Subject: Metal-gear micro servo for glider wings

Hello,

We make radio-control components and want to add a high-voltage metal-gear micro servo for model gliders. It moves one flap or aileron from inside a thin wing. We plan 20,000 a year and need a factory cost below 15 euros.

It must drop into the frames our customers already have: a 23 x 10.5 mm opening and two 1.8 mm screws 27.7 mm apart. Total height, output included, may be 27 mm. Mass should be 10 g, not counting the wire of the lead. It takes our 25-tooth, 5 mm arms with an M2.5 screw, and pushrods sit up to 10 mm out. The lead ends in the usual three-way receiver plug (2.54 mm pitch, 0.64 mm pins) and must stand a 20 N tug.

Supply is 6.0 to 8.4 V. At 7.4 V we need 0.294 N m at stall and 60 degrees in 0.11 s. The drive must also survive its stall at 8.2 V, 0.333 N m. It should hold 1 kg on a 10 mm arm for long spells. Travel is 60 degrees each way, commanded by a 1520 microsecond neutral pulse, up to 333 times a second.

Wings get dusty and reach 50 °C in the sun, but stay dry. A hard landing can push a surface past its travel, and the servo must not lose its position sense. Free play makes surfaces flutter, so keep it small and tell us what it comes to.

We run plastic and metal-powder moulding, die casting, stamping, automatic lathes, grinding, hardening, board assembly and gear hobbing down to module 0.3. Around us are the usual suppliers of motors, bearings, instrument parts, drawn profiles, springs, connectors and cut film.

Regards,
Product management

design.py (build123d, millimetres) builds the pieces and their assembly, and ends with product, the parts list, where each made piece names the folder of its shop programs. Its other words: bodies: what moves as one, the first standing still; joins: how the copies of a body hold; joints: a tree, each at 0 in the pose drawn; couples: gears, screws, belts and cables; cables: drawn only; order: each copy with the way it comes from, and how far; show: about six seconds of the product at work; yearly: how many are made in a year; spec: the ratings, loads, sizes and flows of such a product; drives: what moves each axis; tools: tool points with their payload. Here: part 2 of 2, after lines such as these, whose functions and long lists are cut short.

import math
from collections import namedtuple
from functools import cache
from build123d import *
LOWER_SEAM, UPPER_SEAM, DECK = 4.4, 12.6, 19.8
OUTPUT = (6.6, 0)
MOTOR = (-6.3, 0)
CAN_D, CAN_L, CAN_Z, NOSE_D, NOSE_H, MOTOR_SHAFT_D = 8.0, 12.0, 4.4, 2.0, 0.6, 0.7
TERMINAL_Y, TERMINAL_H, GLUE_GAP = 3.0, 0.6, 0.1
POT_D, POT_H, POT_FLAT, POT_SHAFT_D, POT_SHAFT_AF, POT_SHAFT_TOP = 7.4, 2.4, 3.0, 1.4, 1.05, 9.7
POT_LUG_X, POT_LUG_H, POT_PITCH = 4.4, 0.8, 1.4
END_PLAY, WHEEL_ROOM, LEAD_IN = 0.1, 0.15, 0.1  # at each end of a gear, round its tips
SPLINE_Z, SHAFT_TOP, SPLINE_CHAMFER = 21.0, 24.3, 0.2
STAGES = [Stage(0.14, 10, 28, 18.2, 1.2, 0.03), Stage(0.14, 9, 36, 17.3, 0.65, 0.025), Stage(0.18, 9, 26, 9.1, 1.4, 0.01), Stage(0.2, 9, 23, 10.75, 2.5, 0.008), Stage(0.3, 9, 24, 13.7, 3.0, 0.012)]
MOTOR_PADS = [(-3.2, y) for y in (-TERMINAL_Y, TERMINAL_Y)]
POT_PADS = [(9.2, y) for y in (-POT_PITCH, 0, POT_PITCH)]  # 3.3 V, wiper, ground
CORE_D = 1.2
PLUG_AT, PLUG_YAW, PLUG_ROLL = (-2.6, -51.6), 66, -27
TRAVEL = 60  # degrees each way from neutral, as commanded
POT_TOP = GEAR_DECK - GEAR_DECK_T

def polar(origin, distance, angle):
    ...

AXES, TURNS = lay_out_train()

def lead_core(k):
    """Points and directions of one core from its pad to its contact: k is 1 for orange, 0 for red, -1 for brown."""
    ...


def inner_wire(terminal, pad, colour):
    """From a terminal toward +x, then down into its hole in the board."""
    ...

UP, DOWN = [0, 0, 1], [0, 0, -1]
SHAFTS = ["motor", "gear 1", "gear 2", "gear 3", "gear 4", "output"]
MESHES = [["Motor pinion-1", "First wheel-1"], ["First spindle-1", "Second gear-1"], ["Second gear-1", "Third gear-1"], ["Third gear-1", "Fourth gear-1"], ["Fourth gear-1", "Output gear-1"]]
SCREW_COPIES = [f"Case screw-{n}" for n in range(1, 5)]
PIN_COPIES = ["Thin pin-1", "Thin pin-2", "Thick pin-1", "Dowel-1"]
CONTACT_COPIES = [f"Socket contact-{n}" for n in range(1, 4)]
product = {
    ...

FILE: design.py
    "joins": [
        ["Bushing-1", "Top case-1", "press"], ["Jewel-1", "Middle case-1", "press"], ["Jewel-2", "Top case-1", "press"],
        *[[copy, "Middle case-1", "press"] for copy in PIN_COPIES],
        ["Potentiometer shaft-1", "Output gear-1", "press"],
        ["Motor pinion-1", "Motor rotor-1", "press"], ["First wheel-1", "First spindle-1", "press"],
        ["Motor can-1", "Middle case-1", "glue"], ["Potentiometer-1", "Middle case-1", "glue"], ["Insulating pad-1", "Motor can-1", "glue"],
        ["Label-1", "Middle case-1", "glue"], ["Label-2", "Middle case-1", "glue"], ["Seal-1", "Bottom cover-1", "glue"],
        *[[copy, "Plug housing-1", "snap"] for copy in CONTACT_COPIES],
    ],
    "joints": [
        {"name": "output", "type": "hinge", "on": "case", "moves": "output", "at": [*OUTPUT, DECK], "axis": UP, "range": [-TRAVEL, TRAVEL]},
        *[{"name": name, "type": "hinge", "on": "case", "moves": name, "at": [*at, s.z], "axis": UP} for name, at, s in reversed(list(zip(SHAFTS, AXES, STAGES)))],
    ],
    "couples": [{"follows": fast, "drive": slow, "ratio": -s.wheel / s.pinion, "between": pair} for fast, slow, s, pair in reversed(list(zip(SHAFTS, SHAFTS[1:], STAGES, MESHES)))],
    # At 7.4 V: 2.45 mN m through 220 to 1, less 45% lost in five greased meshes and their plain bearings, is 3.0 kg cm at stall.
    # The free motor would give 950 degrees a second; with drag, starting and braking, 60 degrees take 0.11 s at most.
    "drives": [{"joint": "output", "by": ["Motor can-1", "Motor rotor-1"], "rated": 0.098, "peak": 0.294, "speed": 545, "brake": False}],
    "tools": [{"on": "Output gear-1", "at": [*OUTPUT, SHAFT_TOP], "payload_kg": 1.0}],
    # Rails:  VBAT, 6.0 to 8.4 V and 1.3 A at stall, from the receiver by the red and brown cores to J1; it feeds the H-bridge Q1 to Q4 (12 A) and the regulator U2.
    #         3.3 V, 10 mA, from U2 to the controller U1 and the potentiometer.
    # Motor:  the bridge's two outputs, by the red and blue wires from M1.
    # Sensor: the wiper, by the yellow wire from RV1 to U1's converter; its ends by the red and black wires.
    # Signal: the orange core to J1 and on to U1's timer. There is no brake and no stop button: the servo stops with its supply.
    # U1's program, loaded through TP1, closes the position loop; from the supply's voltage it works out the winding's heat, and folds the drive back in a stall.
    "cables": [
        *[{"d": CORE_D, "finish": colour, "through": lead_core(k)} for k, colour in ((1, "#ff9a3c plastic"), (0, "#dc2820 plastic"), (-1, "#5e473e plastic"))],
        *[inner_wire((MOTOR[0] + LEAD_IN, pad[1], CAN_Z - TERMINAL_H / 2 - LEAD_IN / 2), pad, colour) for pad, colour in zip(MOTOR_PADS, ("red plastic", "blue plastic"))],
        *[inner_wire((POT_LUG_X + LEAD_IN, pad[1], POT_TOP - POT_H - POT_LUG_H / 2), pad, colour) for pad, colour in zip(POT_PADS, ("red plastic", "yellow plastic", "black plastic"))],
    ],
    "order": [
        {"put": ["Middle case-1"]},
        {"put": ["Jewel-1"], "from": UP, "travel": 5},
        {"put": PIN_COPIES, "from": UP, "travel": 10},
        {"group": "motor", "steps": [
            {"put": ["Motor can-1", "Motor rotor-1"]},
            {"put": ["Motor pinion-1"], "from": UP, "travel": 5},
            {"put": ["Insulating pad-1"], "from": DOWN, "travel": 5}]},
        {"put": ["@motor"], "from": DOWN, "travel": 22},  # dry, then glued in its two wells
        {"put": ["Third gear-1"], "from": UP, "travel": 12},
        {"put": ["Fourth gear-1"], "from": UP, "travel": 12},  # this gear and the next are picked by size, to run free with the least play
        {"put": ["Output gear-1"], "from": UP, "travel": 14},
        {"put": ["Second gear-1"], "from": UP, "travel": 12},
        {"group": "first gear", "steps": [{"put": ["First spindle-1"]}, {"put": ["First wheel-1"], "from": UP, "travel": 5}]},
        {"put": ["@first gear"], "from": UP, "travel": 10},
        {"group": "top", "steps": [
            {"put": ["Top case-1"]},
            {"put": ["Bushing-1"], "from": DOWN, "travel": 10},  # the seat closes its bore, which is then sized in place
            {"put": ["Jewel-2"], "from": DOWN, "travel": 12}]},
        {"put": ["@top"], "from": UP, "travel": 15},  # over the greased train: journal, pins and dowel guide it before the pivot enters
        {"put": ["Potentiometer-1", "Potentiometer shaft-1"], "from": DOWN, "travel": 12},  # pressed by its shaft's tail; the output gear centres it, then it is glued
        {"put": ["Strain relief-1"], "from": DOWN, "travel": 6},  # already on the lead, which is bonded in it and whose cores are soldered to the board
        {"put": ["Board-1"], "from": DOWN, "travel": 6},  # programmed; the five inner wires pass through it and are soldered from below
        {"put": ["Bottom cover-1"], "from": DOWN, "travel": 8},
        {"put": SCREW_COPIES, "from": DOWN, "travel": 18},
        {"put": ["Label-1"], "from": [0, -1, 0], "travel": 5},
        {"put": ["Label-2"], "from": [0, 1, 0], "travel": 5},
        {"put": ["Seal-1"], "from": DOWN, "travel": 5},
        {"put": ["Plug housing-1"], "from": UP, "travel": 10},
        {"put": CONTACT_COPIES, "from": [*polar((0, 0), -1, PLUG_YAW), 0], "travel": 15},  # then neutral is taught in a jig, and the train is run in
    ],
    "show": [
        {"move": {"output": TRAVEL}, "seconds": 1.0},
        {"move": {"output": -TRAVEL}, "seconds": 1.6},
        {"move": {"output": TRAVEL / 3}, "seconds": 1.2},
        {"move": {"output": -TRAVEL / 3}, "seconds": 1.0},
        {"move": {"output": 0}, "seconds": 1.0},
    ],
    "spec": {"grams": 10, "volts": 7.4, "loads": [{"joint": "output", "newton_metres": 0.333}]},  # the load is the stall torque at 8.2 V
}
